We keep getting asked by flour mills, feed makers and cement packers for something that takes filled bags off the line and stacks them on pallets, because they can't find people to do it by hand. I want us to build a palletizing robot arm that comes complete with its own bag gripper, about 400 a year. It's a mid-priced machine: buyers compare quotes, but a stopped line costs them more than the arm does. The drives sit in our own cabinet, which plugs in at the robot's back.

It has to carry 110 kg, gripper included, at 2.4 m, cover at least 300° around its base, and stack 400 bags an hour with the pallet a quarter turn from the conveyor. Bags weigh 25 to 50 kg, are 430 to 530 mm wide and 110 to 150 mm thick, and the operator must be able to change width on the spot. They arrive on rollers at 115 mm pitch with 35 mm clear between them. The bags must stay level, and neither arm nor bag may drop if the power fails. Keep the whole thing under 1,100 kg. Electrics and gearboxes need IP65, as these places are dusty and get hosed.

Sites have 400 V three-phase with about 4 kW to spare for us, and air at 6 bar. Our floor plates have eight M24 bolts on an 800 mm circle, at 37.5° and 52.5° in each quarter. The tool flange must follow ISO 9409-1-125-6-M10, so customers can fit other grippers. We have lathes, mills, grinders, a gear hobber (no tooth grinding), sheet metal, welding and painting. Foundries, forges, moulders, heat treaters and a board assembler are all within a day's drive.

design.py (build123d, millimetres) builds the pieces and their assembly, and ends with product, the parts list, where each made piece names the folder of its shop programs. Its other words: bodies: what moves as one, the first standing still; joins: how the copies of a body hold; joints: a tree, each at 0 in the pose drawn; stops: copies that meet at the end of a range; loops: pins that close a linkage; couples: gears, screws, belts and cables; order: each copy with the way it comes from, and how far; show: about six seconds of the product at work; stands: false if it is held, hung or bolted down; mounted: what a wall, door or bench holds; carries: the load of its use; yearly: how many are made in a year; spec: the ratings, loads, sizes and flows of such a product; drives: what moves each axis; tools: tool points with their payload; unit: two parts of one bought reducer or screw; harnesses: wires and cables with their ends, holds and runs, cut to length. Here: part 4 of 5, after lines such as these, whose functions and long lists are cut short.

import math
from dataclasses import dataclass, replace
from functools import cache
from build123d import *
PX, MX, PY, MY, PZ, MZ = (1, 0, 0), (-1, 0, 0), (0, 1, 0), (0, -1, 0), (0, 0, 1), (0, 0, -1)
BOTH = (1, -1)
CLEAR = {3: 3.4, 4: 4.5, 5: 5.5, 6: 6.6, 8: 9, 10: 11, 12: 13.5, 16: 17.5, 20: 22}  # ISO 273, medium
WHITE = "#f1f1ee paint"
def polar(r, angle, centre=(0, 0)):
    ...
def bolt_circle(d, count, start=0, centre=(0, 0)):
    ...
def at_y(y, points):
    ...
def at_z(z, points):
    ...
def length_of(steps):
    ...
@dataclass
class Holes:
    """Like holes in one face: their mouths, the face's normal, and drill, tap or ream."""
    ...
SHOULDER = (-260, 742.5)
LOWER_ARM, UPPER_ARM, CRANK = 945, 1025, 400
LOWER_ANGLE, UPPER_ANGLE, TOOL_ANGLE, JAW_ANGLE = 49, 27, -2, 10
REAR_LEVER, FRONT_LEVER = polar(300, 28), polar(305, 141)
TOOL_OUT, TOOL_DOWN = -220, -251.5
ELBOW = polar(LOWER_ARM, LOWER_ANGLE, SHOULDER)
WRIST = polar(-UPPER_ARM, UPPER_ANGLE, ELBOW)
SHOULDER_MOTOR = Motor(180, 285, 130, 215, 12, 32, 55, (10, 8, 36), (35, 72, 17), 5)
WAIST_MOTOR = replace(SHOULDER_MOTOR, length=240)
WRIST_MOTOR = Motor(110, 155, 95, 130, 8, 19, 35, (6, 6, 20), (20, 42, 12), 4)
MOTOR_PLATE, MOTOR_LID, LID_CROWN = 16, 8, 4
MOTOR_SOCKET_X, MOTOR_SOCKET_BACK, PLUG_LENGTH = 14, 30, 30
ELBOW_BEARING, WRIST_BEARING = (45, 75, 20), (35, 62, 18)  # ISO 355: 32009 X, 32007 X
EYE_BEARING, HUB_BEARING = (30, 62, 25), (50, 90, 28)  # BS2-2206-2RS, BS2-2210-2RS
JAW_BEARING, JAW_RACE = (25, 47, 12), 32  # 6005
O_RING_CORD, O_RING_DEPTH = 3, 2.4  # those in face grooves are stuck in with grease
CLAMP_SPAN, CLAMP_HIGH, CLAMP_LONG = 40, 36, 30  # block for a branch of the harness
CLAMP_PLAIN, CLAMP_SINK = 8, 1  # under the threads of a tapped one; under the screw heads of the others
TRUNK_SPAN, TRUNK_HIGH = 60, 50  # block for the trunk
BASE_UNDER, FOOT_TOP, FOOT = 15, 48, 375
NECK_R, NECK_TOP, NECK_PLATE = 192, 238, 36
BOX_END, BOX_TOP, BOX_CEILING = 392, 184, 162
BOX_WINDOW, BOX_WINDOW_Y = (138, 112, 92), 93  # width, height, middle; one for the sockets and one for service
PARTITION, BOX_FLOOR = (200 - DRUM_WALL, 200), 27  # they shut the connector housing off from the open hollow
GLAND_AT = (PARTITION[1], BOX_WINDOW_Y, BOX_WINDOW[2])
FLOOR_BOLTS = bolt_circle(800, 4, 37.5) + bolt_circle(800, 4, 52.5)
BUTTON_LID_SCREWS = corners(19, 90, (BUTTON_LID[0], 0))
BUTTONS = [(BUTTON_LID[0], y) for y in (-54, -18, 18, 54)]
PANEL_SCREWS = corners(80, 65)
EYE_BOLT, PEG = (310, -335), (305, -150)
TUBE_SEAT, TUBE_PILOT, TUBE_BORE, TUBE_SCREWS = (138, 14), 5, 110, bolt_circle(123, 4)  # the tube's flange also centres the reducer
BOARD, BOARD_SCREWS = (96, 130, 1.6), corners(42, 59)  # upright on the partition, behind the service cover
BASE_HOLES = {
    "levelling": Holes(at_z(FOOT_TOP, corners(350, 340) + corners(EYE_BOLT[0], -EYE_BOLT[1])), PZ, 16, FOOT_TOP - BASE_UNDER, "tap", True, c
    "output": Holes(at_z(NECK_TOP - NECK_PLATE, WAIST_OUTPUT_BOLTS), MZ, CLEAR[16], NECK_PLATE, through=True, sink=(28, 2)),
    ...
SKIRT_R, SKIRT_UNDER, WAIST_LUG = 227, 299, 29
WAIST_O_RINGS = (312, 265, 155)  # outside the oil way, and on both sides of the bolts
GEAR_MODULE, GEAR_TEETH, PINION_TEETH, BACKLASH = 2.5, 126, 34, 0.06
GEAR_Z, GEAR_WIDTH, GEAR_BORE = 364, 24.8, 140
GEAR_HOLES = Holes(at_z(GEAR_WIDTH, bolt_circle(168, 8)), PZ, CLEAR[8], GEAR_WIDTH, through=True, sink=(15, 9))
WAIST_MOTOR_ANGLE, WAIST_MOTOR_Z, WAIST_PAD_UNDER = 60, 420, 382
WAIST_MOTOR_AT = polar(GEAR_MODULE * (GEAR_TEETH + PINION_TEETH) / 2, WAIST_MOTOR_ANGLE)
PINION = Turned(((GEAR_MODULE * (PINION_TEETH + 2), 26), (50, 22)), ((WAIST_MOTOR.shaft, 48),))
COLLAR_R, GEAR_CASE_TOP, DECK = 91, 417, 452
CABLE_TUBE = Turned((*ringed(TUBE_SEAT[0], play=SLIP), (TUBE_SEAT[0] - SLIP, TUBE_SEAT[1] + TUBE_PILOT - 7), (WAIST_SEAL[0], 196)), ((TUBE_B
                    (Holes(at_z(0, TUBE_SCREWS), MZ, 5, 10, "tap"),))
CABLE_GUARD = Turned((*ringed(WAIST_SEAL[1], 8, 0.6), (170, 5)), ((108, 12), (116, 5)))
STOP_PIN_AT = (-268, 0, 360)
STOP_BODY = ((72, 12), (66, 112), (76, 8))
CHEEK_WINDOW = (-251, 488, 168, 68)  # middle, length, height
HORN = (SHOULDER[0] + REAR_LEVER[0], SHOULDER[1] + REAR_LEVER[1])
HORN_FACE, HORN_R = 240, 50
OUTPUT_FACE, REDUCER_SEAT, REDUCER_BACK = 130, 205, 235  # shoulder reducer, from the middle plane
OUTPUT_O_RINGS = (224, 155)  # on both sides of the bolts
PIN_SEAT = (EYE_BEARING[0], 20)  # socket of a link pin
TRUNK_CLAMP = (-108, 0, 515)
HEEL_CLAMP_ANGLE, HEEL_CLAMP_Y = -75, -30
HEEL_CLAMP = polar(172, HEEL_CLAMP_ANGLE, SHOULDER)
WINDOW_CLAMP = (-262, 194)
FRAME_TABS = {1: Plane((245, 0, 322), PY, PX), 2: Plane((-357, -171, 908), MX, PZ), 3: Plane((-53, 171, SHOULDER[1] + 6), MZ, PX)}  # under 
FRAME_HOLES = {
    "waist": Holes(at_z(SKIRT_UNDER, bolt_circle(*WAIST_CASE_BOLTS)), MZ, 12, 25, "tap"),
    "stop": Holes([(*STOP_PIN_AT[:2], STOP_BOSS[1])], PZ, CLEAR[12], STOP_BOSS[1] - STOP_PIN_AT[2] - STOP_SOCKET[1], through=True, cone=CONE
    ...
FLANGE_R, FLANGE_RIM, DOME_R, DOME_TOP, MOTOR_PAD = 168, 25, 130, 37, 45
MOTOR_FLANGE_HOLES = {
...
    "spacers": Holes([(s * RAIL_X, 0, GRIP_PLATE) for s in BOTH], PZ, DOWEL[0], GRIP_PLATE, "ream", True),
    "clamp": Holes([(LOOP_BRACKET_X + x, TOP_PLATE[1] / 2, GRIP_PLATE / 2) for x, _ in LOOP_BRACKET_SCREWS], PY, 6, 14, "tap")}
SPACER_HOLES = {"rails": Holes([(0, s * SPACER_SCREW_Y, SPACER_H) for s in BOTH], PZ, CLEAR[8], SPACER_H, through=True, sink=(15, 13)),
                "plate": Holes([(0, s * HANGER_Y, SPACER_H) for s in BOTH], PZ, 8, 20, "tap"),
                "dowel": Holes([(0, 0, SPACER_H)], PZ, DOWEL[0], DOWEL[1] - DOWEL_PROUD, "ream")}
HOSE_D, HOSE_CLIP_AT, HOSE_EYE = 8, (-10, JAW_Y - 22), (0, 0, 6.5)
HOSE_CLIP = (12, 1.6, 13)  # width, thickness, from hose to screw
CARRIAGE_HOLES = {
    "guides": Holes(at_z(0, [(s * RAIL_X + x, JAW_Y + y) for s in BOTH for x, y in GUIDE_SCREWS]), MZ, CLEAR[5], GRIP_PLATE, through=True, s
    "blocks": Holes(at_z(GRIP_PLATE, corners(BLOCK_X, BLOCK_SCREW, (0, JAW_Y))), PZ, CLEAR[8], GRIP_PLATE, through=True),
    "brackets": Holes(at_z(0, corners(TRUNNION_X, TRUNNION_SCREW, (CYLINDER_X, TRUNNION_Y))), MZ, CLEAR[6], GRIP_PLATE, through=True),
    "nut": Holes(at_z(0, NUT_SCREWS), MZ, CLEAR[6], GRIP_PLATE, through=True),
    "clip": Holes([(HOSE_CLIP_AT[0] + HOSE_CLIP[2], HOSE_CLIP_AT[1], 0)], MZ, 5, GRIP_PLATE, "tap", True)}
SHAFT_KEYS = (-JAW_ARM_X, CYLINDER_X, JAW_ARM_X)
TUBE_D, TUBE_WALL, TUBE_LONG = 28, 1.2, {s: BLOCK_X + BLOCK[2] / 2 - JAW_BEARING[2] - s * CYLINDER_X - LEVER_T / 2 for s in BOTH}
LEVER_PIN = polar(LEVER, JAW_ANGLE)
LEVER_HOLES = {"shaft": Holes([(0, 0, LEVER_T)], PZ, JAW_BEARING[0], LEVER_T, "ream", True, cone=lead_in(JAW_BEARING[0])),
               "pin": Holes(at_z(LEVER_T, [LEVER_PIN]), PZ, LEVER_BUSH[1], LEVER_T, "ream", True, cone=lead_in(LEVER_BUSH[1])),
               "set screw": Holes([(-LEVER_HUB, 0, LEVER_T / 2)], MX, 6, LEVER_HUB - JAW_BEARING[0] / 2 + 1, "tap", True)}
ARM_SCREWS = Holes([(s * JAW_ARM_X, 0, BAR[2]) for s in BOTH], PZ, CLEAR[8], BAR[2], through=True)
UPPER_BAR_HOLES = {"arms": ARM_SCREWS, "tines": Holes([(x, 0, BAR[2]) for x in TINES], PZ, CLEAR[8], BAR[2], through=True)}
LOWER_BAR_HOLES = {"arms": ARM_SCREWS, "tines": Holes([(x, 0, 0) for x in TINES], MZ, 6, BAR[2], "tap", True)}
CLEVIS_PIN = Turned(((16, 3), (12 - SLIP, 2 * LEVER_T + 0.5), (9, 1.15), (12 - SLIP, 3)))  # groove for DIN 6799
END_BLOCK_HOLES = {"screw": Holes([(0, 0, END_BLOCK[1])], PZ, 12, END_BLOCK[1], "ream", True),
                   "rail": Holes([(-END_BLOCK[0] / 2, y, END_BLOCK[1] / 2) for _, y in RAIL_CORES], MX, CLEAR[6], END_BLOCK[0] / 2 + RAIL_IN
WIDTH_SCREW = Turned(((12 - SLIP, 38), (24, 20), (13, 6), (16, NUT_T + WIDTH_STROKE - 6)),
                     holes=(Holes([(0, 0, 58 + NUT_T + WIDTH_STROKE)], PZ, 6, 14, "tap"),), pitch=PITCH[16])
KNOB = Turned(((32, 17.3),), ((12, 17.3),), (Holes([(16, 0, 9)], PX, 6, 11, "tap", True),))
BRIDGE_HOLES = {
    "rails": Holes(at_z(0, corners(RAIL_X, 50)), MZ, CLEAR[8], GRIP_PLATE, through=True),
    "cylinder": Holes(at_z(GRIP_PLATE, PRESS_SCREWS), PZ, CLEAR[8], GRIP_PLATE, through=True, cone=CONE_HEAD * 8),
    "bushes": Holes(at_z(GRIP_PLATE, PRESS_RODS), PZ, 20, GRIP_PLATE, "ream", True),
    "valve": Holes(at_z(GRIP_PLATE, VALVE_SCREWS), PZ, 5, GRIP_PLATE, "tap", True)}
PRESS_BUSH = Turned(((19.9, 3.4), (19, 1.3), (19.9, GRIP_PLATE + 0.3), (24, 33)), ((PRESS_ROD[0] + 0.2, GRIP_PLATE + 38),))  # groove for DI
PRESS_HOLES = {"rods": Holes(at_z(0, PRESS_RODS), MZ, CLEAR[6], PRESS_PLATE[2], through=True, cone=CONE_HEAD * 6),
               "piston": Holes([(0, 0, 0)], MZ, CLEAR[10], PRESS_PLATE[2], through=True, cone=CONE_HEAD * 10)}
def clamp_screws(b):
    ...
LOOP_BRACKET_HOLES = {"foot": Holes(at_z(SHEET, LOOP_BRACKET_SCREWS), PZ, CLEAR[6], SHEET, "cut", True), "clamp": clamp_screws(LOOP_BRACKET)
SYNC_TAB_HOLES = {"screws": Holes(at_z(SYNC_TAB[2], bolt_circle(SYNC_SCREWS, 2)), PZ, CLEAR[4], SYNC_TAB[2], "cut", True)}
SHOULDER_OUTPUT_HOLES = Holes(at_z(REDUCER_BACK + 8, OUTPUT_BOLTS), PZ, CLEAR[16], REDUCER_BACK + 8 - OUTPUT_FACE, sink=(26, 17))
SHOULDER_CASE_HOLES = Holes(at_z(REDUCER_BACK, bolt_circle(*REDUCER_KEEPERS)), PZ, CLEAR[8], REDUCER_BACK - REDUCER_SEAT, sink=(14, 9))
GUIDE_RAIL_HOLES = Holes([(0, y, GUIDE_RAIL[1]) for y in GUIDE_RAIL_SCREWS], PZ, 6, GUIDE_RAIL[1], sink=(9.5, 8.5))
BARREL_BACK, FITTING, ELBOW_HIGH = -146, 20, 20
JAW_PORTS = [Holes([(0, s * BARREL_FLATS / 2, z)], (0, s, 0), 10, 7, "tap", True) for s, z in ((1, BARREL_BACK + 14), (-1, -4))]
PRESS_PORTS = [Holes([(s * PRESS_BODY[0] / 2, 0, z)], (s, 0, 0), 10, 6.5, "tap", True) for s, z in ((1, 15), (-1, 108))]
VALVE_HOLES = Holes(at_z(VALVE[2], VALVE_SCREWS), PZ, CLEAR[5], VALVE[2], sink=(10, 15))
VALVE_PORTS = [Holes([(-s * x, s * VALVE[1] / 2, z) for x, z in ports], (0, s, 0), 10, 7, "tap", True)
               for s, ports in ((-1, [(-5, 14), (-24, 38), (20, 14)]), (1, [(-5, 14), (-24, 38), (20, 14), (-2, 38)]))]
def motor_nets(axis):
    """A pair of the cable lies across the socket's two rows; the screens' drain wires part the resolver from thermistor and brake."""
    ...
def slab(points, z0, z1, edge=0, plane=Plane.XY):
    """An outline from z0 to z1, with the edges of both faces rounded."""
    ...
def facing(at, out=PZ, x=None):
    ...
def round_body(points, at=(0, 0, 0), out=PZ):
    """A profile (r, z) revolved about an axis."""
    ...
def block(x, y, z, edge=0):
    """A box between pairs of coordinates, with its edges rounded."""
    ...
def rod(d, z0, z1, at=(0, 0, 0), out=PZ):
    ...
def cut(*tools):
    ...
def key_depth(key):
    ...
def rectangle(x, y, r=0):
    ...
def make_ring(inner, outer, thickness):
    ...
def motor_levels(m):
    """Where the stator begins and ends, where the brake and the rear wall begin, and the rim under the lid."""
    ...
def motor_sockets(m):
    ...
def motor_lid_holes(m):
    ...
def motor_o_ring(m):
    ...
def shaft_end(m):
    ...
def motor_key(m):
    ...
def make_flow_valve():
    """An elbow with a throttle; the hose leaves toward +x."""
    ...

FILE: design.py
def make_twin_flow_valve():
    """An elbow with a throttle for each direction."""
    with BuildPart() as part:
        add(make_flow_valve())
        add(round_body([(0, ELBOW_HIGH + 13), (8, ELBOW_HIGH + 13), (8, ELBOW_HIGH + 21, 2), (0, ELBOW_HIGH + 21)]))
    return part.part


def make_hose_clip():
    """DIN 3016: it lies on z = 0, and the hose runs along y."""
    wide, thick, reach = HOSE_CLIP
    with BuildPart() as part:
        add(slab(rectangle((0, reach + wide / 2), (-wide / 2, wide / 2)), 0, thick))
        add(rod(HOSE_D + 2 * thick, -wide / 2, wide / 2, HOSE_EYE, PY))
        cut(rod(HOSE_D, -wide, wide, HOSE_EYE, PY), rod(CLEAR[5], 0, thick, (reach, 0, 0)))
    return part.part


def make_cylinder_switch():
    with BuildPart() as part:
        add([make_ring(68, 69.4, 10), block((34.2, 42), (-4, 4), (-7, 17), 1)])
    return part.part


# ======================================================================== Where each copy goes, in the order of assembly
# The reducers' bolts are class 12.9, the others 8.8 or better. All go in with threadlocker, which also seals those
# that stand in oil; the joins list it only on pivots, shafts and plastic
# The oil of axes 1 to 3 and the grease of axis 4 and the pivots are filled in last and are no pieces
PLACES, BODIES, JOINS, ORDER, SCREWS = {}, {"base": []}, [], [], {}
SCREW_NAMES = {"ISO4762": "Cap screw", "ISO7380": "Button screw", "ISO10642": "Countersunk screw", "ISO4026": "Set screw"}
HERE, FLIP = Location(), Rot(180, 0, 0)


def point(frame, p=(0, 0, 0)):
    return [round(v, 3) for v in (frame * Pos(*p)).position]


def way(frame, v=PZ):
    return [round(a, 6) for a in (frame * Pos(*v)).position - frame.position]


def link_frame(at, angle=0, w=0):
    return facing((at[0], -w, at[1]), MY, at_y(0, [polar(1, angle)])[0])


def place(piece, body, *spots):
    """Adds copies of a piece to a body, and gives their names."""
    before = len(PLACES.setdefault(piece, []))
    PLACES[piece] += spots
    names = [f"{piece}-{before + k + 1}" for k in range(len(spots))]
    BODIES.setdefault(body, []).extend(names)
    return names


def fit(steps, piece, body, *spots, comes=PZ, travel=60, join=None, **words):
    """Places copies and puts them in one step; they come along their own axis."""
    names = place(piece, body, *spots)
    steps.append({"put": names, **(words or {"from": way(spots[0], comes), "travel": travel})})
    if join:
        JOINS.extend([name, *join] for name in names)
    return names[0]


def screw(steps, body, frame, holes, d, length, lift=0, standard="ISO4762"):
    """A screw in each hole, bearing on its counterbore, or lifted by what it clamps."""
    piece = f"{SCREW_NAMES[standard]} M{d}x{length}"
    SCREWS[piece] = {"bought": f"{standard} M{d}x{length}", "finish": WHITE if d == 12 else "zinc steel"}
    lift -= holes.sink[1] if holes.sink else 0
    return fit(steps, piece, body, *(frame * facing(p, holes.out) * Pos(0, 0, lift) for p in holes.at), travel=length + 5)


def screw_at(steps, body, spot, d, length, standard="ISO4762"):
    return screw(steps, body, spot, Holes([(0, 0, 0)], PZ, d, length), d, length, standard=standard)


def lock(fastener, mate):
    """Threadlocker, on what sets a bearing, turns with a shaft or clamps plastic."""
    JOINS.append([fastener, mate, "glue"])


def fit_plugs(steps, piece, body, frame, holes):
    fit(steps, piece, body, *(frame * facing(p, holes.out) * Pos(0, 0, -holes.sink[1]) for p in holes.at), travel=20)


def plug_grease_ways(steps, body, frame, holes):
    for way_in in (h for name, h in holes.items() if "grease" in name):
        screw(steps, body, frame, way_in, 6, 10, standard="ISO4026")


def fit_dowel(steps, body, frame, hole, host, piece="Dowel"):
    fit(steps, piece, body, frame * facing(hole.at[0], hole.out, PX) * Pos(0, 0, -hole.depth), travel=20, join=(host, "press"))


def fit_dampers(steps, piece, body, frame, holes):
    fit(steps, piece, body, *(frame * facing(p, holes.out) for p in holes.at), travel=20)


def fit_tab(steps, body, spot):
    fit(steps, "Sync tab", body, spot, travel=20)
    screw(steps, body, spot, SYNC_TAB_HOLES["screws"], 4, 10, standard="ISO7380")


def group(steps, name, inner, comes=None, travel=100, **words):
    steps += [{"group": name, "steps": inner}, {"put": ["@" + name], **(words or {"from": comes, "travel": travel})}]


def fit_ringed(piece, t, body, spot, housing):
    """A cap or tube gets its O-ring on the bench, and is pushed into its bore."""
    bench, ((_, land), (groove, _)) = [], t.outer[:2]
    name = fit(bench, piece, body, spot)
    ring = fit(bench, f"O-ring {round(groove)}", body, spot * Pos(0, 0, land + O_RING_CORD / 2), comes=MZ, travel=20, join=(name, "snap"))
    JOINS.append([ring, housing, "press"])
    group(ORDER, name.lower(), bench, way(spot), 60)


def bearing(steps, kind, spot, housing, outer_body, inner_body, travel=40):
    """Presses a bearing into its housing."""
    outer, inner = place(f"{kind} outer ring", outer_body, spot), place(f"{kind} inner ring", inner_body, spot)
    steps.append({"put": outer + inner, "from": way(spot), "travel": travel})
    JOINS.append([outer[0], housing, "press"])
    return inner[0]


LOWER, CRANKED, UPPER = link_frame(SHOULDER, LOWER_ANGLE), link_frame(SHOULDER, UPPER_ANGLE), link_frame(ELBOW, UPPER_ANGLE)
TRIANGLE, HAND = link_frame(ELBOW), link_frame(WRIST)
DRIVE_ROD = link_frame(polar(CRANK, UPPER_ANGLE, SHOULDER), LOWER_ANGLE)
LOWER_LINK = link_frame(HORN, LOWER_ANGLE, HORN_FACE + EYE_GAP + EYE_HALF)
UPPER_LINK = link_frame((WRIST[0] + FRONT_LEVER[0], WRIST[1] + FRONT_LEVER[1]), UPPER_ANGLE, WRIST_HORN_FACE + EYE_GAP + EYE_HALF)
TOOL_AXIS = Pos(WRIST[0] + TOOL_OUT, 0, WRIST[1])
GRIPPER = TOOL_AXIS * Pos(0, 0, TOOL_DOWN) * Rot(0, 0, TOOL_ANGLE)
CHEEKS = {2: link_frame(SHOULDER), 3: link_frame(SHOULDER) * Rot(0, 180, 0)}
MOTORS = {1: ("Waist", WAIST_MOTOR, Pos(*WAIST_MOTOR_AT, WAIST_MOTOR_Z) * Rot(0, 0, WAIST_MOTOR_ANGLE + 180), "frame"),
          **{axis: ("Shoulder", SHOULDER_MOTOR, CHEEKS[axis] * Pos(0, 0, REDUCER_BACK + MOTOR_PAD), "frame") for axis in CHEEKS},
          4: ("Wrist", WRIST_MOTOR, TOOL_AXIS * Pos(0, 0, WRIST_PAD) * Rot(0, 0, 180), "wrist")}
BOTTOM = Pos(0, 0, BASE_UNDER - BOTTOM_SHEET)
PANEL, COVER = (facing((BOX_END + GASKET_GAP, s * BOX_WINDOW_Y, BOX_WINDOW[2]), PX, PY) for s in BOTH)
BRACKET = HAND * facing((*WRIST_CLAMP, -WRIST_OUT - 4), MZ, PX)
EARTH = facing(BASE_HOLES["earth"].at[0], PX, PY)
MOTOR_PARTS, HOLDS, CLIPS = {}, {}, {}


def clamp(steps, hold, piece, body, spot, length=0, span=CLAMP_SPAN, high=CLAMP_HIGH, **words):
    """A clamp of the harness, with its two screws if they go in from its top."""
    HOLDS[hold] = {"by": fit(steps, piece, body, spot, **words), "at": point(spot, (0, 0, high / 2)), "along": way(spot, PX)}
    if length:
        screw(steps, body, spot, Holes(at_z(high - CLAMP_SINK, bolt_circle(span, 2, 90)), PZ, 6, 0), 6, length)


def loop_clamp(steps, hold, body, frame, b):
    y, z, lean = b.clamp
    clamp(steps, hold, "Tapped tool clamp", body, frame * facing((b.face, y, z), MX, (0, *polar(1, 90 + lean))), travel=20)
    screw(steps, body, frame, clamp_screws(b), 6, 35)


def fit_motor(steps, axis, gear):
    """A motor gets its gear on the bench, and goes in as one."""
    kind, m, spot, body = MOTORS[axis]
    rotor, turning, wall = f"rotor {axis}", spot * Rot(0, 0, 180 / PINION_TEETH), motor_levels(m)[3]
    parts = {part: place(f"{kind} motor {part}", body, spot)[0] for part in ("housing", "stator", "brake")}
    parts["rotor"], = place(f"{kind} motor rotor", rotor, turning)
    parts["resolver"], = place(f"{kind} motor resolver", body, spot * Pos(0, 0, wall + m.bearing[2]))
    bench = [{"put": [*parts.values(), *place(f"{kind} motor bearing", body, spot, spot * Pos(0, 0, wall))]}]
    fit(bench, f"{kind} motor lid", body, spot)
    screw(bench, body, spot, motor_lid_holes(m), m.small_screw, 12, 4)
    fit(bench, f"O-ring {motor_o_ring(m)}", body, spot * Pos(0, 0, O_RING_DEPTH - O_RING_CORD / 2), comes=MZ)
    fit(bench, f"Key {m.key[0]}x{m.key[2]}", rotor, turning * motor_key(m))
    if axis == 1:
        parts["gear"] = fit(bench, gear, rotor, turning * Pos(0, 0, -9 - length_of(PINION.outer)), comes=MZ)
        end = turning * FLIP * Pos(0, 0, 9 + length_of(PINION.outer))
        fit(bench, "End washer", rotor, end)
        lock(screw_at(bench, rotor, end * Pos(0, 0, 4), 8, 20), parts["rotor"])
    else:
        parts["gear"] = fit(bench, gear, rotor, turning, comes=MZ)
        lock(screw(bench, rotor, turning, shaft_end(m), shaft_end(m).d, 40, 25), parts["rotor"])
    group(steps, f"motor {axis}", bench, way(spot), 130)
    screw(steps, body, spot, Holes(at_z(MOTOR_PLATE, bolt_circle(m.pcd, 4, 45)), PZ, m.screw, 0), m.screw, 30)
    MOTOR_PARTS[axis] = parts


def fit_base():
    fit(ORDER, "Base", "base", HERE)
    fit(ORDER, "Guide sleeve", "base", *(Pos(*FLOOR_BOLTS[k], FOOT_TOP - 8) for k in (3, 1)), join=("Base-1", "rests"))  # until the floor bolts clamp them
    fit(ORDER, "Eye bolt", "base", Pos(*EYE_BOLT, FOOT_TOP))
    fit(ORDER, "Drain valve", "base", facing(BASE_HOLES["drain"].at[0], MX))
    fit_ringed("Cable tube", CABLE_TUBE, "base", Pos(0, 0, NECK_TOP - TUBE_SEAT[1]), "Base-1")
    screw(ORDER, "base", HERE, BASE_HOLES["tube"], 5, 30)
    fit_dowel(ORDER, "base", HERE, BASE_HOLES["dowel"], "Base-1")


def fit_waist():
    bench = [{"put": place("Waist reducer case", "frame", HERE) + place("Waist reducer output", "base", HERE) + place("Waist reducer input", "centre gear", HERE)}]
    fit(bench, "Centre gear", "centre gear", Pos(0, 0, GEAR_Z))
    screw(bench, "centre gear", Pos(0, 0, GEAR_Z), GEAR_HOLES, 8, 25)
    sunk = O_RING_DEPTH - O_RING_CORD / 2
    fit(bench, "O-ring 365", "frame", Pos(0, 0, SKIRT_UNDER - sunk))
    fit(bench, "Frame", "frame", HERE, travel=120)
    screw(bench, "frame", HERE, FRAME_HOLES["waist"], 12, 50, WAIST_LUG)
    fit(bench, "Stop pin", "frame", Pos(*STOP_PIN_AT) * Pos(0, 0, -length_of(STOP_BODY)), comes=MZ, travel=100)
    screw(bench, "frame", HERE, FRAME_HOLES["stop"], 12, 40, standard="ISO10642")
    for size in WAIST_O_RINGS:
        fit(bench, f"O-ring {size}", "base", Pos(0, 0, NECK_TOP + sunk), comes=MZ)
    group(ORDER, "waist", bench, PZ, 260)
    screw(ORDER, "base", HERE, BASE_HOLES["output"], 16, 60)
    fit(ORDER, "Waist seal", "frame", Pos(0, 0, DECK - 26), join=("Frame-1", "press"))
    fit_ringed("Cable guard", CABLE_GUARD, "frame", Pos(0, 0, DECK + 3 - length_of(CABLE_GUARD.outer[:2])), "Frame-1")
    fit_plugs(ORDER, "Oil plug", "frame", HERE, FRAME_HOLES["oil"])
    fit_motor(ORDER, 1, "Waist pinion")
    for row in ("front", "rear", "deck"):
        fit_dampers(ORDER, "Damper", "frame", HERE, FRAME_HOLES[f"{row} dampers"])
    clamp(ORDER, "deck", "Trunk clamp", "frame", Pos(*TRUNK_CLAMP) * Pos(0, 0, -TRUNK_HIGH / 2), 60, TRUNK_SPAN, TRUNK_HIGH)
    clamp(ORDER, "heel", "Branch clamp", "frame", link_frame(HEEL_CLAMP, HEEL_CLAMP_ANGLE, CLAMP_HIGH / 2 - HEEL_CLAMP_Y) * FLIP, 45)
    for hold, piece, side in (("near window", "Tapped branch clamp", -1), ("far window", "Tapped twin clamp", 1)):
        sill = (WINDOW_CLAMP[0], side * WINDOW_CLAMP[1], CHEEK_WINDOW[1] - CHEEK_WINDOW[3] / 2)
        clamp(ORDER, hold, piece, "frame", facing(sill, PZ, (0, side, 0)), comes=PX)
    screw(ORDER, "frame", HERE, FRAME_HOLES["windows"], 6, 60)


def fit_shoulder_reducer(axis, body, angle):
    spot = CHEEKS[axis] * Rot(0, 0, angle)
    bench = [{"put": place("Shoulder reducer case", "frame", CHEEKS[axis]) + place("Shoulder reducer output", body, spot)}]
    for size in OUTPUT_O_RINGS:
        fit(bench, f"O-ring {size}", body, spot * Pos(0, 0, OUTPUT_FACE + O_RING_DEPTH - O_RING_CORD / 2), comes=MZ, travel=20)
    group(ORDER, f"reducer {axis}", bench, way(spot), 140)
    screw(ORDER, "frame", CHEEKS[axis], SHOULDER_CASE_HOLES, 8, 40)
    return spot


def fit_shoulder():
    """Lower arm and crank are joined on the bench and bolted to the near reducer; the far one follows."""
    near, bench, crank = fit_shoulder_reducer(2, "lower arm", LOWER_ANGLE), [], []
    fit_dowel(crank, "crank", CRANKED, CRANK_HOLES["dowel"], fit(crank, "Crank", "crank", CRANKED), "Diamond pin")
    fit_dampers(crank, "Small damper", "crank", CRANKED, CRANK_HOLES["damper"])
    bearing(crank, "Hub bearing", CRANKED * FLIP * Pos(0, 0, OUTPUT_FACE - HUB_SEAT[0][1] - HUB_BEARING[2] / 2), "Crank-1", "crank", "lower arm")
    fit_dowel(bench, "lower arm", LOWER, LOWER_ARM_HOLES["dowel"], fit(bench, "Lower arm", "lower arm", LOWER), "Diamond pin")
    fit(bench, "Hub journal", "lower arm", LOWER * Pos(0, 0, HEEL_FACE + HEEL_SOCKET[0][1] - length_of(HUB_JOURNAL.outer[:2])), comes=MZ, travel=80, join=("Lower arm-1", "press"))
    for u, hold, path in zip(ARM_CLAMPS, ("arm foot", "arm middle"), ([(-300, 0, 0)], [(0, 0, -160)])):
        clamp(bench, hold, "Tapped branch clamp", "lower arm", LOWER * facing((u, ARM_CLAMP_V, ARM_CLAMP_W), PY, PX), path=[way(LOWER, v) for v in path])
    screw(bench, "lower arm", LOWER, LOWER_ARM_HOLES["clamps"], 6, 80)
    clamp(bench, "arm top", "Branch clamp", "lower arm", LOWER * facing(ELBOW_CLAMP, MZ, PX), 45)
    group(bench, "crank", crank, PY, 200)
    group(ORDER, "lower arm", bench, path=[[0, 6.5, 0], [-300, 0, 450]])
    screw(ORDER, "lower arm", near, SHOULDER_OUTPUT_HOLES, 16, 120)
    screw(ORDER, "crank", fit_shoulder_reducer(3, "crank", -UPPER_ANGLE), SHOULDER_OUTPUT_HOLES, 16, 120)
    for axis, cheek in CHEEKS.items():
        back = cheek * Pos(0, 0, REDUCER_BACK)
        fit(ORDER, "O-ring 279", "frame", back * Pos(0, 0, 8.25))
        fit(ORDER, "Motor flange", "frame", back)
        screw(ORDER, "frame", back, MOTOR_FLANGE_HOLES["rim"], 12, 65)
        fit_plugs(ORDER, "Oil plug", "frame", back, MOTOR_FLANGE_HOLES["oil"])
        fit_plugs(ORDER, "Drain valve", "frame", back, MOTOR_FLANGE_HOLES["drain"])
        fit_motor(ORDER, axis, "Shoulder input gear")
    for plane in FRAME_TABS.values():
        fit_tab(ORDER, "frame", plane.location)


def with_eyes(piece, body, frame, seats, pin_bodies):
    """A rod or link gets its two bearings and their circlips on the bench."""
    bench = []
    link = fit(bench, piece, body, frame)
    for seat, pin_body in zip(seats[::2], pin_bodies):
        spot = frame * facing((seat.at[0], 0, 0), seat.out)
        bearing(bench, "Eye bearing", spot, link, body, pin_body)
        fit(bench, "Circlip", body, spot * Pos(0, 0, EYE_BEARING[2] / 2 + 0.05), join=(link, "snap"))
    return bench

def fit_elbow():
    bench = []
    arm = fit(bench, "Upper arm", "upper arm", UPPER)
    for kind, x, land, size, body in (("Elbow", 0, ELBOW_LAND, ELBOW_BEARING, "lower arm"), ("Wrist", -UPPER_ARM, WRIST_LAND, WRIST_BEARING, "wrist")):
        for out in (PZ, MZ):
            spot = UPPER * facing((x, 0, 0), out)
            bearing(bench, f"{kind} bearing", spot * Pos(0, 0, land - size[2]), arm, "upper arm", body)
            fit(bench, f"{kind} seal", "upper arm", spot * Pos(0, 0, land + 1), join=(arm, "press"))
    for at, hold, (start, end, _) in zip(UPPER_CLAMPS, ("beam front", "beam rear"), UPPER_WINDOWS[1:]):
        spot, window = UPPER * facing(at, MZ, PX), (Vector(start) + Vector(end)) / 2
        moves = [(0, 0, 18 - at[2]), (window.X - at[0], window.Y - at[1], 0), (0, 0, 110)]
        clamp(bench, hold, "Tapped branch clamp", "upper arm", spot, turn={"at": point(spot), "axis": way(spot), "angle": 90}, path=[way(UPPER, v) for v in moves])
    screw(bench, "upper arm", UPPER, UPPER_ARM_HOLES["clamps"], 6, 45, standard="ISO10642")
    for (at, angle), hold in zip(SHELVES, ("tip shelf", "elbow shelf")):
        clamp(bench, hold, "Branch clamp", "upper arm", UPPER * facing(at, PY, PX) * Rot(0, 0, angle), 45)
    plug_grease_ways(bench, "upper arm", UPPER, UPPER_ARM_HOLES)
    fit_dampers(bench, "Small damper", "upper arm", UPPER, UPPER_ARM_HOLES["dampers"])
    group(ORDER, "upper arm", bench, way(UPPER, PY), 250)
    near = LOWER * Pos(LOWER_ARM, 0, ELBOW_GAP / 2 - SLEEVE_SPIGOT[1])
    fit(ORDER, "Near journal", "lower arm", near, travel=130)
    screw(ORDER, "lower arm", near, NEAR_JOURNAL.holes[1], 8, 25, standard="ISO10642")
    fit(ORDER, "Elbow sleeve", "lower arm", TRIANGLE * Pos(0, 0, -ELBOW_GAP / 2), comes=MZ, travel=140)
    far = TRIANGLE * FLIP * Pos(0, 0, ELBOW_GAP / 2)
    journal = fit(ORDER, "Far journal", "lower arm", far, travel=90)
    lock(screw_at(ORDER, "lower arm", far * Pos(0, 0, FAR_JOURNAL.inner[0][1]), 20, 110), "Near journal-1")
    fit_ringed("Elbow cap", ELBOW_CAP, "lower arm", far * Pos(0, 0, length_of(FAR_JOURNAL.outer) - length_of(ELBOW_CAP.outer[:2])), journal)


def fit_drive_rod():
    bench = with_eyes("Drive rod", "drive rod", DRIVE_ROD, ROD_SEATS, ("crank", "upper arm"))
    ends = {"crank": DRIVE_ROD, "upper arm": DRIVE_ROD * Pos(LOWER_ARM, 0, 0)}
    for turn in (HERE, FLIP):
        for end in ends.values():
            fit(bench, "Support ring", "drive rod", end * turn * Pos(0, 0, EYE_HALF - SUPPORT_RING.outer[0][1]), join=("Drive rod-1", "press"))
    group(ORDER, "drive rod", bench, way(UPPER, PX), 200)
    for body, link in zip(ends, (CRANKED, UPPER)):
        head, cup = link * Pos(CRANK, 0, ROD_FORK_OUT + ROD_FLANGE[1]) * FLIP, link * Pos(CRANK, 0, -ROD_FORK_OUT)
        pin = fit(ORDER, "Rod pin", body, head, comes=MZ, travel=98)
        screw(ORDER, body, head, ROD_PIN.holes[1], 6, 20, standard="ISO10642")
        fit(ORDER, "Rod pin cup", body, cup, comes=MZ)
        lock(screw_at(ORDER, body, cup * Pos(0, 0, ROD_CUP.inner[0][1]) * FLIP, 12, 30), pin)


def fit_triangle():
    bench = []
    hub = fit(bench, "Triangular plate", "plate", TRIANGLE)
    bearing(bench, "Elbow bearing", TRIANGLE * Pos(0, 0, PLATE_BEARINGS[0] + ELBOW_BEARING[2]) * FLIP, hub, "plate", "lower arm")
    fit(bench, "Elbow seal", "plate", TRIANGLE * Pos(0, 0, PLATE_BEARINGS[0] - 1) * FLIP, join=(hub, "press"))
    group(ORDER, "plate", bench, MY, 130)
    bearing(ORDER, "Elbow bearing", TRIANGLE * Pos(0, 0, PLATE_BEARINGS[1] - ELBOW_BEARING[2]), hub, "plate", "lower arm", 60)
    lock(fit(ORDER, "Lock nut M45", "lower arm", TRIANGLE * Pos(0, 0, PLATE_BEARINGS[1])), "Near journal-1")
    fit_ringed("Plate cap", PLATE_CAP, "plate", TRIANGLE * Pos(0, 0, PLATE_HUB[1] - length_of(PLATE_CAP.outer[:2])), hub)
    plug_grease_ways(ORDER, "plate", TRIANGLE, PLATE_HOLES)


def fit_wrist():
    bench = []
    fit(bench, "Wrist housing", "wrist", HAND)
    fit(bench, "O-ring 155", "wrist", TOOL_AXIS * Pos(0, 0, WRIST_UNDER + 22.25), comes=MZ)
    bench.append({"put": place("Tool reducer case", "wrist", TOOL_AXIS) + place("Tool reducer output", "gripper", GRIPPER * Pos(0, 0, -TOOL_DOWN)), "from": MZ, "travel": 60})
    screw(bench, "wrist", HAND, WRIST_HOLES["reducer"], 8, 40, TOOL_REDUCER_RIM)
    fit_plugs(bench, "Grease plug", "wrist", HAND, WRIST_HOLES["grease"])
    fit_motor(bench, 4, "Tool input gear")
    fit(bench, "Tool flange", "gripper", GRIPPER, comes=MZ)
    screw(bench, "gripper", GRIPPER, TOOL_FLANGE.holes[2], 12, 35)
    fit_tab(bench, "wrist", HAND * Pos(TOOL_OUT, *WRIST_HOLES["tab"].at[0][1:]))
    fit(bench, "Cable bracket", "wrist", BRACKET)
    for piece, at in (("Wrist socket", WRIST_SOCKET), ("Bulkhead elbow", WRIST_AIR)):
        spot = BRACKET * facing(at, MX, PZ)
        fit(bench, piece, "wrist", spot)
        fit(bench, "Panel nut", "wrist", spot * Pos(0, 0, -SHEET) * FLIP, travel=25)
    clamp(bench, "wrist", "Branch clamp", "wrist", BRACKET * Pos(0, 0, SHEET), 50)
    loop_clamp(bench, "bracket", "wrist", BRACKET, CABLE_BRACKET)
    group(ORDER, "wrist", bench, way(UPPER, MX), 150)
    fit(ORDER, "Tie rod", "wrist", HAND * Pos(0, 0, 95), travel=210)
    fit(ORDER, "Wrist sleeve", "wrist", HAND * Pos(0, 0, -WRIST_GAP / 2), travel=130)
    for side in (HAND, HAND * FLIP):
        spot = side * Pos(0, 0, WRIST_GAP / 2)
        journal = fit(ORDER, "Wrist journal", "wrist", spot, travel=100)
        if side is HAND:
            screw(ORDER, "wrist", spot, WRIST_JOURNAL.holes[0], 5, 16, standard="ISO10642")
        fit(ORDER, "Washer M12", "wrist", spot * Pos(0, 0, WRIST_JOURNAL.inner[0][1]))
        fit(ORDER, "Lock nut M12", "wrist", spot * Pos(0, 0, WRIST_JOURNAL.inner[0][1] + 2.5))
        fit_ringed("Wrist cap", WRIST_CAP, "wrist", side * Pos(0, 0, WRIST_OUT - length_of(WRIST_CAP.outer[:2])), journal)


def fit_link(piece, body, frame, seats, pin_bodies):
    """One screw draws cap, bearing and pin into each socket."""
    ends = [(frame * facing((seat.at[0], 0, 0), seat.out), pin_body) for seat, pin_body in zip(seats[::2], pin_bodies)]
    bench = with_eyes(piece, body, frame, seats, pin_bodies)
    for end, _ in ends:
        fit(bench, "Link ring", body, end * FLIP * Pos(0, 0, EYE_HALF))
    for end, pin_body in ends:
        fit(bench, "Link spacer", pin_body, end * FLIP * Pos(0, 0, EYE_BEARING[2] / 2))
    group(ORDER, body, bench, way(frame, MY if body == "lower link" else PY), 130)
    for end, pin_body in ends:
        socket = {"frame": "Frame-1", "plate": "Triangular plate-1", "wrist": "Wrist housing-1"}[pin_body]
        fit(ORDER, "Link pin", pin_body, end * Pos(0, 0, -PIN_SEAT[1] - EYE_GAP - EYE_HALF), travel=70)
        cap = end * Pos(0, 0, EYE_BEARING[2] / 2 - LINK_CAP.outer[0][1])
        fit(ORDER, "Link cap", pin_body, cap)
        lock(screw(ORDER, pin_body, cap, LINK_CAP.holes[0], 12, 90, standard="ISO10642"), socket)


def fit_electrics():
    fit(ORDER, "Standoff", "base", *(facing(p, PX, PZ) for p in BASE_HOLES["board"].at), travel=220)
    fit(ORDER, "Measuring board", "base", facing((PARTITION[1] + STANDOFF_H, -BOX_WINDOW_Y, BOX_WINDOW[2]), PX, PZ), travel=220)
    screw(ORDER, "base", HERE, BASE_HOLES["board"], 4, 8, STANDOFF_H + BOARD[2])
    fit(ORDER, "Earth stud", "base", EARTH, travel=220)
    gland = facing(GLAND_AT, PX, PY)
    HOLDS["base"] = {"by": fit(ORDER, "Trunk gland", "base", gland, travel=220), "at": point(gland, (0, 0, GLAND[2] / 2)), "along": PX}
    screw(ORDER, "base", HERE, BASE_HOLES["gland"], 4, 25, GLAND[2])
    for _, m, spot, body in MOTORS.values():
        fit(ORDER, "Motor plug", body, *(spot * facing(p, MY) for p in motor_sockets(m).at), travel=15)
    squeezed = Pos(0, 0, -(GASKET + GASKET_GAP) / 2)
    fit(ORDER, "Lid gasket", "base", Pos(0, 0, LID_Z) * squeezed)
    fit(ORDER, "Panel gasket", "base", PANEL * squeezed, COVER * squeezed)
    for cover, screws in ((Pos(0, 0, LID_Z), BUTTON_LID_SCREWS), (PANEL, PANEL_SCREWS), (COVER, PANEL_SCREWS)):  # the sleeves set the squeeze
        fit(ORDER, "Spacer sleeve", "base", *(cover * Pos(*p, -GASKET_GAP) for p in screws))
    bench = []
    fit(bench, "Connector plate", "base", PANEL)
    fit(bench, "Power socket", "base", PANEL * Pos(*POWER_SOCKET, SHEET))
    screw(bench, "base", PANEL, PANEL_HOLES["power"], 4, 8, 4)
    fit(bench, "Signal socket", "base", *(PANEL * Pos(*p, SHEET) for p in (SIGNAL_SOCKET, TOOL_SOCKET)))
    fit(bench, "Air inlet", "base", PANEL * Pos(*AIR_INLET, SHEET))
    fit(bench, "Panel nut", "base", *(PANEL * Pos(*p[:2], 0) * FLIP for p in PANEL_HOLES["sockets"].at))
    group(ORDER, "connector plate", bench, PX)
    screw(ORDER, "base", PANEL, PANEL_HOLES["rim"], 6, 16)
    fit(ORDER, "Bottom plate", "base", BOTTOM, comes=MZ)
    screw(ORDER, "base", BOTTOM, BOTTOM_HOLES["rim"], 6, 12)
    bench = []
    fit(bench, "Button lid", "base", Pos(0, 0, LID_Z))
    fit(bench, "Brake button", "base", *(Pos(*p, LID_Z + SHEET) for p in BUTTONS))
    fit(bench, "Panel nut", "base", *(Pos(*p, LID_Z) * FLIP * Rot(0, 0, 30) for p in BUTTONS))
    group(ORDER, "button lid", bench, PZ)
    screw(ORDER, "base", Pos(0, 0, LID_Z), LID_HOLES["rim"], 6, 16)
    bench = []
    fit(bench, "Service cover", "base", COVER)
    fit(bench, "Battery", "base", COVER * Pos(*BATTERY_AT) * FLIP)
    screw(bench, "base", COVER, COVER_HOLES["battery"], 4, 8, 4)
    group(ORDER, "service cover", bench, PX)
    screw(ORDER, "base", COVER, COVER_HOLES["rim"], 6, 16)


PRESS_FITTINGS = ("Pressure regulator", "Twin flow valve")  # the lower port is throttled out as the press falls and in as it lifts: 0.3 m/s, 0.2 J
UNIT = []  # the gripper's own order of assembly, on the bench
HALVES = {"near": GRIPPER, "far": GRIPPER * Rot(0, 0, 180)}
ON_BRIDGE, PRESS = GRIPPER * Pos(0, 0, RAIL_UNDER), GRIPPER * facing((0, 0, RAIL_UNDER - GRIP_PLATE), MZ, MY)
BARREL, CLEVIS = (facing((CYLINDER_X, y, CYLINDER_Z), PY, PX) for y in (TRUNNION_Y, JAW_Y))


def fit_carriage(side, half):
    """A carriage gets its cylinder on the bench, and is screwed to the guides while no jaw is in the way."""
    bench, deck, (carriage, barrel, piston) = [], half * Pos(0, 0, CARRIAGE_UNDER), (f"{side} {body}" for body in ("carriage", "barrel", "piston"))
    fit(bench, "Carriage", carriage, deck)
    cylinder = place("Jaw cylinder barrel", barrel, half * BARREL)
    bench.append({"put": cylinder + place("Jaw cylinder rod", piston, half * CLEVIS), "from": PZ, "travel": 80})
    for s in BOTH:
        spot, press = half * facing((CYLINDER_X + s * (TRUNNION_X - GRIP_PLATE / 2), TRUNNION_Y, CYLINDER_Z), (s, 0, 0), (0, s, 0)), []
        fit(press, "Trunnion bush", carriage, spot, join=(fit(press, "Trunnion bracket", carriage, spot), "press"))
        group(bench, f"{side} bracket {s}", press, way(spot), 30)
    screw(bench, carriage, deck, CARRIAGE_HOLES["brackets"], 6, 25)
    fit(bench, "Cylinder switch", barrel, half * BARREL * Pos(0, 0, -105) * Rot(0, 0, -50), in_place="wound", join=(cylinder[0], "clamp"))  # its band is wrapped round the barrel
    for port in JAW_PORTS:
        fit(bench, "Flow valve", barrel, half * BARREL * facing(port.at[0], port.out, PZ))
    clip = deck * Pos(*HOSE_CLIP_AT) * FLIP
    CLIPS[side] = {"by": fit(bench, "Hose clip", carriage, clip), "at": point(clip, HOSE_EYE), "along": way(clip, PY)}
    screw(bench, carriage, deck, CARRIAGE_HOLES["clip"], 5, 12, HOSE_CLIP[1])
    group(UNIT, carriage, bench, MZ, 130)
    screw(UNIT, carriage, deck, CARRIAGE_HOLES["guides"], 5, 12)
    screw(UNIT, carriage, deck, CARRIAGE_HOLES["nut"], 6, 25)


def fit_jaw(side, half):
    """A jaw's shaft is built up on the bench, hung under its carriage and pinned to the cylinder."""
    bench, (carriage, jaw, piston) = [], (f"{side} {body}" for body in ("carriage", "jaw", "piston"))
    shaft = half * Pos(0, JAW_Y, JAW_Z) * Rot(-JAW_ANGLE, 0, 0)
    keys = [shaft * Pos(x, 0, JAW_BEARING[0] / 2 - key_depth(JAW_KEY)) for x in SHAFT_KEYS]
    axle = fit(bench, "Jaw shaft", jaw, shaft)
    fit(bench, "Key 8x20", jaw, keys[1])
    lever, press = shaft * facing((CYLINDER_X - LEVER_T / 2, 0, 0), PX, PZ), []
    hub = fit(press, "Jaw lever", jaw, lever)
    fit(press, "Lever bush", jaw, lever * Pos(*LEVER_PIN), join=(hub, "press"))
    group(bench, f"{side} lever", press, way(lever, MZ), 160)
    lock(screw(bench, jaw, lever, LEVER_HOLES["set screw"], 6, 12, JAW_BEARING[0] / 2 + 12 - LEVER_HUB, "ISO4026"), hub)
    for s, tube in zip(BOTH, ("Long tube", "Short tube")):
        fit(bench, tube, jaw, shaft * facing((CYLINDER_X + s * LEVER_T / 2, 0, 0), (s, 0, 0)), travel=TUBE_LONG[s] + 50)
        spot, press = half * facing((s * (BLOCK_X - BLOCK[2] / 2), JAW_Y, JAW_Z), (s, 0, 0), (0, s, 0)), []
        bearing(press, "Jaw bearing", spot * Pos(0, 0, BLOCK[2] - JAW_BEARING[2]), fit(press, "Bearing block", carriage, spot), carriage, jaw)
        group(bench, f"{side} block {s}", press, way(spot))
        fit(bench, "Shaft spacer", jaw, spot * Pos(0, 0, BLOCK[2]))
        fit(bench, "Key 8x22", jaw, keys[s + 1])
        fit(bench, "Jaw arm", jaw, shaft * facing((s * JAW_ARM_X - JAW_ARM_T / 2, 0, 0), PX, PZ), comes=(0, 0, s))
        end = shaft * facing((s * (JAW_ARM_X + JAW_ARM_T / 2), 0, 0), (s, 0, 0))
        fit(bench, "End washer", jaw, end)
        lock(screw_at(bench, jaw, end * Pos(0, 0, 4), 8, 20, "ISO7380"), axle)
    group(UNIT, jaw, bench, MZ, 130)
    screw(UNIT, carriage, half * Pos(0, 0, CARRIAGE_UNDER), CARRIAGE_HOLES["blocks"], 8, 25)
    pin = half * CLEVIS * facing((LEVER_T + CLEVIS_PIN.outer[0][1], 0, 0), MX)
    pinned = fit(UNIT, "Clevis pin", piston, pin, comes=MZ, travel=50)
    fit(UNIT, "E-clip", piston, pin * Pos(0, 0, length_of(CLEVIS_PIN.outer[:2]) + 0.02), comes=MX, travel=25, join=(pinned, "snap"))
    fit_tines(side, shaft)


def fit_tines(side, shaft):
    bench, jaw = [], f"{side} jaw"
    upper, lower = (shaft * facing((0, -JAW_FACE, -down), MY, PX) for down in BAR_DOWN)
    tines = [shaft * facing((x, -JAW_FACE, -TINE_TOP), PY, MZ) for x in TINES]
    fit(bench, "Upper bar", jaw, upper)
    fit(bench, "Tine", jaw, *tines)
    screw(bench, jaw, upper, UPPER_BAR_HOLES["tines"], 8, 30, standard="ISO7380")
    fit(bench, "Lower bar", jaw, lower)
    screw(bench, jaw, lower, LOWER_BAR_HOLES["tines"], 6, 25, TINE_T, "ISO10642")
    group(UNIT, f"{side} tines", bench, way(upper), 200)
    for bar in (upper, lower):
        screw(UNIT, jaw, bar, ARM_SCREWS, 8, 35, standard="ISO7380")


def fit_width_screw(side, half):
    bench, body, end = [], f"{side} width screw", half * facing((WIDTH_SCREW_X, END_BLOCK[1] - RAIL[2] / 2, RAIL_MID), MY, PX)
    spindle = end * Pos(0, 0, WIDTH_SCREW.outer[0][1]) * FLIP * Rot(0, 0, -90)
    tip = spindle * Pos(0, 0, length_of(WIDTH_SCREW.outer))
    fit(bench, "End block", "gripper", end)
    lead = fit(bench, "Width screw", body, spindle)
    fit(bench, "Wave washer", body, spindle * Pos(0, 0, length_of(KNOB.outer) + 0.1), comes=MZ)
    knob = fit(bench, "Width knob", body, spindle, comes=MZ)
    lock(screw(bench, body, spindle, KNOB.holes[0], 6, 10, -1, "ISO4026"), knob)
    fit(bench, "Width nut", f"{side} carriage", half * facing((WIDTH_SCREW_X, NUT_Y[1], RAIL_MID), MY, PX), comes=MZ)
    fit(bench, "Stop washer", body, tip)
    lock(screw_at(bench, body, tip * Pos(0, 0, 2), 6, 12), lead)
    group(UNIT, body, bench, way(end), 140)
    screw(UNIT, "gripper", end, END_BLOCK_HOLES["rail"], 6, 60)


def fit_rail(side, half):
    bench, rail, spacer = [], half * facing((RAIL_X, 0, RAIL_MID), MY, PX), half * Pos(RAIL_X, 0, RAIL_TOP)
    profile = fit(bench, "Rail", "gripper", rail)
    nuts = [((RAIL_X, s * SPACER_SCREW_Y, RAIL_TOP), PZ) for s in BOTH] + [((RAIL_X, y, RAIL_UNDER), MZ) for x, y, _ in BRIDGE_HOLES["rails"].at if x > 0]
    fit(bench, "T-nut M8", "gripper", *(half * facing(at, out, MY) for at, out in nuts), comes=PX, travel=540)
    fit(bench, "T-nut M6", "gripper", *(half * facing((RAIL_IN, (END_BLOCK[1] - RAIL[2]) / 2, RAIL_MID + z), MX, MY) for _, z in RAIL_CORES), comes=PX)
    for s in BOTH:
        guide, runner = (half * facing((RAIL_X, s * y, RAIL_UNDER), MZ, PX) for y in (GUIDE_Y, JAW_Y))
        fit(bench, "T-nut M5", "gripper", *(guide * Pos(0, y, 0) * Rot(0, 0, 90 * s) for y in GUIDE_RAIL_SCREWS), comes=PX, travel=310)
        wipers = (runner * Pos(0, a * (GUIDE_BLOCK[1] + GUIDE_BLOCK[2]) / 2, 0) for a in BOTH)
        carriage = ("near" if (s > 0) == (side == "near") else "far") + " carriage"
        fit(bench, "Guide rail", "gripper", guide)
        screw(bench, "gripper", guide, GUIDE_RAIL_HOLES, 5, 16)
        bench.append({"put": place("Guide block", carriage, runner) + place("Guide wiper", carriage, *wipers), "from": way(guide, (0, s, 0)), "travel": 140})
    for turn in (HERE, FLIP):
        fit(bench, "Rail cap", "gripper", rail * turn * Pos(0, 0, RAIL[2] / 2), join=(profile, "press"))
    fit_dowel(bench, "gripper", spacer, SPACER_HOLES["dowel"], fit(bench, "Rail spacer", "gripper", spacer))
    screw(bench, "gripper", spacer, SPACER_HOLES["rails"], 8, 30)
    group(UNIT, f"{side} rail", bench, PZ, 40)


def fit_bridge():
    bridge = ON_BRIDGE * Pos(0, 0, -GRIP_PLATE)
    fit(UNIT, "Bridge", "gripper", bridge)
    for p in PRESS_RODS:
        spot = bridge * Pos(*p, length_of(PRESS_BUSH.outer[:3])) * FLIP
        bush = fit(UNIT, "Press bush", "gripper", spot)
        fit(UNIT, "Bush circlip", "gripper", spot * Pos(0, 0, PRESS_BUSH.outer[0][1] + 0.05), comes=MZ, travel=20, join=(bush, "snap"))
    UNIT.append({"put": place("Press cylinder barrel", "gripper", PRESS) + place("Press cylinder rod", "press", PRESS), "from": MZ, "travel": 60})
    screw(UNIT, "gripper", bridge, BRIDGE_HOLES["cylinder"], 8, 25, standard="ISO10642")
    fit(UNIT, "Valve block", "gripper", ON_BRIDGE)
    screw(UNIT, "gripper", ON_BRIDGE, VALVE_HOLES, 5, 50)
    for port in VALVE_PORTS:
        fit(UNIT, "Fitting", "gripper", *(ON_BRIDGE * facing(p, port.out) for p in port.at), travel=15)
    for piece, port, x in zip(PRESS_FITTINGS, PRESS_PORTS, (PZ, MZ)):
        fit(UNIT, piece, "gripper", PRESS * facing(port.at[0], port.out, x), travel=15)
    for side, half in HALVES.items():
        fit_rail(side, half)
    screw(UNIT, "gripper", bridge, BRIDGE_HOLES["rails"], 8, 20)


def fit_press_plate():
    """The plate gets its rods on the bench, where a vise holds each against its screw."""
    bench, pad = [], GRIPPER * Pos(0, 0, PRESS_TOP - PRESS_PLATE[2])
    fit(bench, "Press plate", "press", pad)
    for p in PRESS_RODS:
        guide = fit(bench, "Press rod", "press", pad * Pos(*p, PRESS_PLATE[2]))
        lock(screw_at(bench, "press", pad * facing((*p, 0), MZ), 6, 35, "ISO10642"), guide)
    group(UNIT, "press plate", bench, MZ, 230)
    lock(screw(UNIT, "press", pad, PRESS_HOLES["piston"], 10, 35, standard="ISO10642"), "Press cylinder rod-1")


def fit_gripper():
    fit(ORDER, "Centring ring", "gripper", GRIPPER * Pos(0, 0, -4), comes=MZ)
    fit(ORDER, "Dowel", "gripper", GRIPPER * Pos(*TOOL_DOWEL, -6), comes=MZ, join=("Tool flange-1", "press"))
    top = GRIPPER * Pos(0, 0, -GRIP_PLATE)
    fit(ORDER, "Top plate", "gripper", top, comes=MZ)
    screw(ORDER, "gripper", top, TOP_PLATE_HOLES["flange"], 10, 30)
    edge = top * facing((LOOP_BRACKET_X, TOP_PLATE[1] / 2, GRIP_PLATE / 2), PY, MX)
    fit(ORDER, "Loop bracket", "gripper", edge)
    screw(ORDER, "gripper", edge, LOOP_BRACKET_HOLES["foot"], 6, 16)
    loop_clamp(ORDER, "gripper", "gripper", edge, LOOP_BRACKET)
    fit_bridge()
    fit_press_plate()
    for side, half in HALVES.items():
        fit_width_screw(side, half)
        fit_carriage(side, half)
        fit_jaw(side, half)
    group(ORDER, "gripper", UNIT, MZ, 40)
    screw(ORDER, "gripper", top, TOP_PLATE_HOLES["rails"], 8, 30, standard="ISO7380")


fit_base()
fit_waist()
fit_shoulder()
fit_elbow()
fit_drive_rod()
fit_triangle()
fit_wrist()
fit_link("Lower link", "lower link", LOWER_LINK, LOWER_LINK_SEATS, ("frame", "plate"))
fit_link("Upper link", "upper link", UPPER_LINK, UPPER_LINK_SEATS, ("wrist", "plate"))

fit(ORDER, "Marker tie", "upper link", UPPER_LINK * facing((MARKER_TIE, 0, 0), PX, PY), in_place="tied", join=("Upper link-1", "tie"))
fit_gripper()
fit_electrics()


# ======================================================================== Wiring
# The cabinet, with the servo drivers and the stop circuit, is left out: the cables end at the base's sockets.
# Rails:   3 x 400 V from the driver of each axis, 11 A (30 A peak) for axes 1 to 3 and 4 A (11 A) for axis 4: power socket, 40 A contacts
#          24 V 0.3 A for the board, whose switching regulator makes 12 V, and from that 3.3 V: J5
#          7.2 V from the battery keeps the turn counts: 0.5 mA in the mean, as the resolvers are only pulsed, or seven months switched off: J7
#          24 V 3.2 A BRAKE (0.8 A a brake), from the cabinet's brake contactor; 24 V RELEASE for the four buttons: J5, J6
#          24 V 0.3 A for the gripper, and air at 6 bar: tool socket, air inlet
# Fuses:   the drivers limit the motors' currents; BRAKE has 5 A, RELEASE 3.15 A and the gripper 1 A in the cabinet;
#          the board has F1 for itself and 1.5 A for each brake's cores
# Earth:   a core to each motor's housing, a wire to the stud in the base, and the power socket's housing to the connector plate
# Motor n: 4-core power cable from the power socket; resolver, thermistor and brake by five twisted pairs from Jn, read differentially
# Screens: each cable's screen is clamped all round in the metal shells of its plugs and in the trunk gland, which bears on bare iron;
#          those of the signal cables also go by drain wires to Jn, and by the board's standoffs to the base
# Stop:    the cabinet's stop button or the fence's gate has the drivers brake and drops BRAKE; 33 V suppressors empty the coils, the springs shut
#          the brakes, and only then do the drivers' contactors fall (stop category 1)
#          The gate also drops a spring-return dump valve in the air feed, through which the gripper's cylinders empty
# Gripper: the jaws' two-coil valves, which stay as they are without power, the press's valve, the pressure switch and two cylinder
#          switches by the 8-core cable to the wrist's socket, and from there by a loop that is changed on its own
LOOP_HOLDS = ("bracket", "gripper")
# The sockets' tails lie in one loose coil, so the connector plate is wired and serviced 100 off its seat
SERVICE_COIL = [[326, 74, 90], [346, 26, 92], [282, -38, 104], [218, 26, 116]]
BOX_OPEN = f"Spacer sleeve-{len(PLACES['Spacer sleeve'])}"  # the last copy before the covers
TRUNK_TURN = [[60, 150, 60], [-120, 170, 40], [-220, 20, 35], [-150, -150, 40], [-10, -140, 70], [15, -40, 150], [0, 0, 260], [0, 0, 420], [-28, 0, 490]]


def plug(on, by, frame, at, out, **words):
    return {"on": on, "by": by, "at": point(frame, at), "out": way(frame, out), **words}


def breakout(frame, at, along):
    return {"at": point(frame, at), "along": way(frame, along)}


def hose_end(piece, number):
    at, out = {"Fitting": ((0, 0, FITTING), PZ), "Pressure regulator": ((0, 0, REGULATOR), PZ),
               **dict.fromkeys(("Flow valve", "Twin flow valve"), ((FITTING, 0, ELBOW_HIGH), PX)), "Bulkhead elbow": ((FITTING, 0, CLAMP_HIGH / 2), PX)}[piece]
    return plug(f"{piece}-{number}", "fitting", PLACES[piece][number - 1], at, out)


def covered(cover, *via):
    return {"via": list(via), "cover": cover}


def hose(start, end, colour):
    return {"kind": f"{colour} PU hose 8x6", "d": HOSE_D, "from": start, "to": end}


def on_board(ref):
    return {"board": "Measuring board-1", "ref": ref}


def tool_cable(start, end, size, d):
    nets = ["TOOL24V", "TOOL0V", "SHUT", "OPEN", "PRESS", "NEARSHUT", "FARSHUT", "AIROK"]
    return {"kind": f"8x{size} screened robot cable", "d": d, "from": start, "to": end,
            "cores": [[net, str(k + 1), str(k + 1), COLOURS[k], 0.3 if k < 2 else 0.05] for k, net in enumerate(nets)]}


def arm_harness():
    ends = {"power": plug("Connector plate-1", "heavy-duty 17", PANEL, (*POWER_SOCKET, SHEET - 22), MZ, drawn="Power socket-1", amps=40),
            "tool": plug("Connector plate-1", "M23 12", PANEL, (*TOOL_SOCKET, SHEET - 20), MZ, drawn="Signal socket-2", keyed="insert turned 20 degrees"),
            "air": plug("Air inlet-1", "fitting", PANEL, (*AIR_INLET, SHEET - 20), MZ),
            "earth": plug("Earth stud-1", "ring M6", EARTH, (0, 0, 5), MX, row=MZ),
            "wrist socket": plug("Cable bracket-1", "M12 8", PLACES["Wrist socket"][0], (0, 0, -20), MZ, drawn="Wrist socket-1"),
            "wrist air": plug("Bulkhead elbow-1", "fitting", PLACES["Bulkhead elbow"][0], (0, 0, -20), MZ)}
    cables = [hose("air", "wrist air", "black"), tool_cable("tool", "wrist socket", 0.25, 6.8)]
    for axis in MOTORS:
        for number, kind, pins in ((2 * axis - 1, "power", 4), (2 * axis, "signal", 12)):
            ends[f"{kind} {axis}"] = plug(MOTOR_PARTS[axis]["housing"], f"M17 {pins}", PLACES["Motor plug"][number - 1], (0, 0, PLUG_LENGTH), PZ,
                                          drawn=f"Motor plug-{number}", keyed="coded insert")
        ends[f"board {axis}"] = {**on_board(f"J{axis}"), "keyed": "numbered sleeve"}
        size, d, amps = (2.5, 10.1, 11) if axis < 4 else (1, 7.5, 4)
        cables += [{"kind": f"4x{size} screened robot cable", "d": d, "from": "power", "to": f"power {axis}",
                    "cores": [[net, str(4 * axis - 3 + k), str(k + 1), colour, amps * (net != "PE")] for k, (net, colour) in
                              enumerate(((f"U{axis}", "brown"), (f"V{axis}", "black"), (f"W{axis}", "grey"), ("PE", "green-yellow")))]},
                   {"kind": "10x0.25 twisted-pair screened robot cable", "d": 7.3, "from": f"board {axis}", "to": f"signal {axis}",
                    "cores": [[net, str(k + 1), str(k + 1), PAIR_COLOURS[k], 0.8 if "BRK" in net else 0.05] for k, net in enumerate(motor_nets(axis))]}]
    holds = {**{name: hold for name, hold in HOLDS.items() if name not in LOOP_HOLDS},
             "base fan": breakout(HERE, (GLAND_AT[0] + GLAND[2] / 2 + 25, *GLAND_AT[1:]), PX), "deck fan": breakout(HERE, (TRUNK_CLAMP[0] - 35, *TRUNK_CLAMP[1:]), MX),
             "plate fan": breakout(HERE, (258, 84, 120), (*polar(1, 18), 0))}
    runs = [covered("ties", "base fan", 435, *SERVICE_COIL, "plate fan"), ["plate fan", 121, "power"], ["plate fan", 145, "tool"], ["plate fan", 160, "air"],
            ["power", 320, [330, 140, 145], [280, 80, 148], "earth"],
            *(["base fan", length, [350 - 8 * axis, 0, 70], f"board {axis}"] for axis, length in zip(MOTORS, (365, 325, 290, 260))),
            # The trunk lies in an open turn round axis 1 before it rises, and winds and unwinds there
            covered("braid", "base", 1400, *TRUNK_TURN, "deck"), ["base fan", 25, "base"], ["deck", 35, "deck fan"],
            covered("ties", "deck fan", 265, [-235, -70, 495], "near window"),
            covered("ties", "deck fan", 265, [-235, 70, 495], "far window"),
            ["near window", 490, [-280, -400, 455], [-278, -520, 510], "power 2"],
            ["near window", 450, [-255, -400, 475], [-246, -520, 535], "signal 2"],
            ["far window", 490, [-250, 400, 455], [-246, 520, 510], "power 3"],
            ["far window", 450, [-270, 400, 475], [-274, 520, 535], "signal 3"],
            ["far window", 465, [-235, 320, 510], [-130, 325, 610], "power 1"],
            ["far window", 420, [-235, 290, 520], [-130, 290, 615], "signal 1"],
            ["deck fan", 107, "heel", 440, "arm foot"],
            covered("ties", "arm foot", 211, "arm middle", 295, point(LOWER, (570, 35, -50)), "arm top"),
            ["arm top", 480, point(LOWER, (LOWER_ARM - 60, 0, -200)), point(LOWER, (LOWER_ARM + 30, 20, -200)), "elbow shelf"],
            covered("ties", "elbow shelf", 245, "beam rear", 472, "beam front", 226, "tip shelf"),
            ["tip shelf", 325, point(HAND, (20, 0, -180)), "wrist"],
            ["wrist", 365, point(HAND, (-205, -45, -200)), "power 4"],
            ["wrist", 325, point(HAND, (-235, -45, -195)), "signal 4"],
            ["wrist", 118, "wrist socket"], ["wrist", 115, "wrist air"]]
    return {"name": "Arm", "after": BOX_OPEN, "ends": ends, "holds": holds, "runs": runs, "cables": cables,
            "wires": [["PE", "power.17", "earth.1", "2.5 mm2 green-yellow"]]}
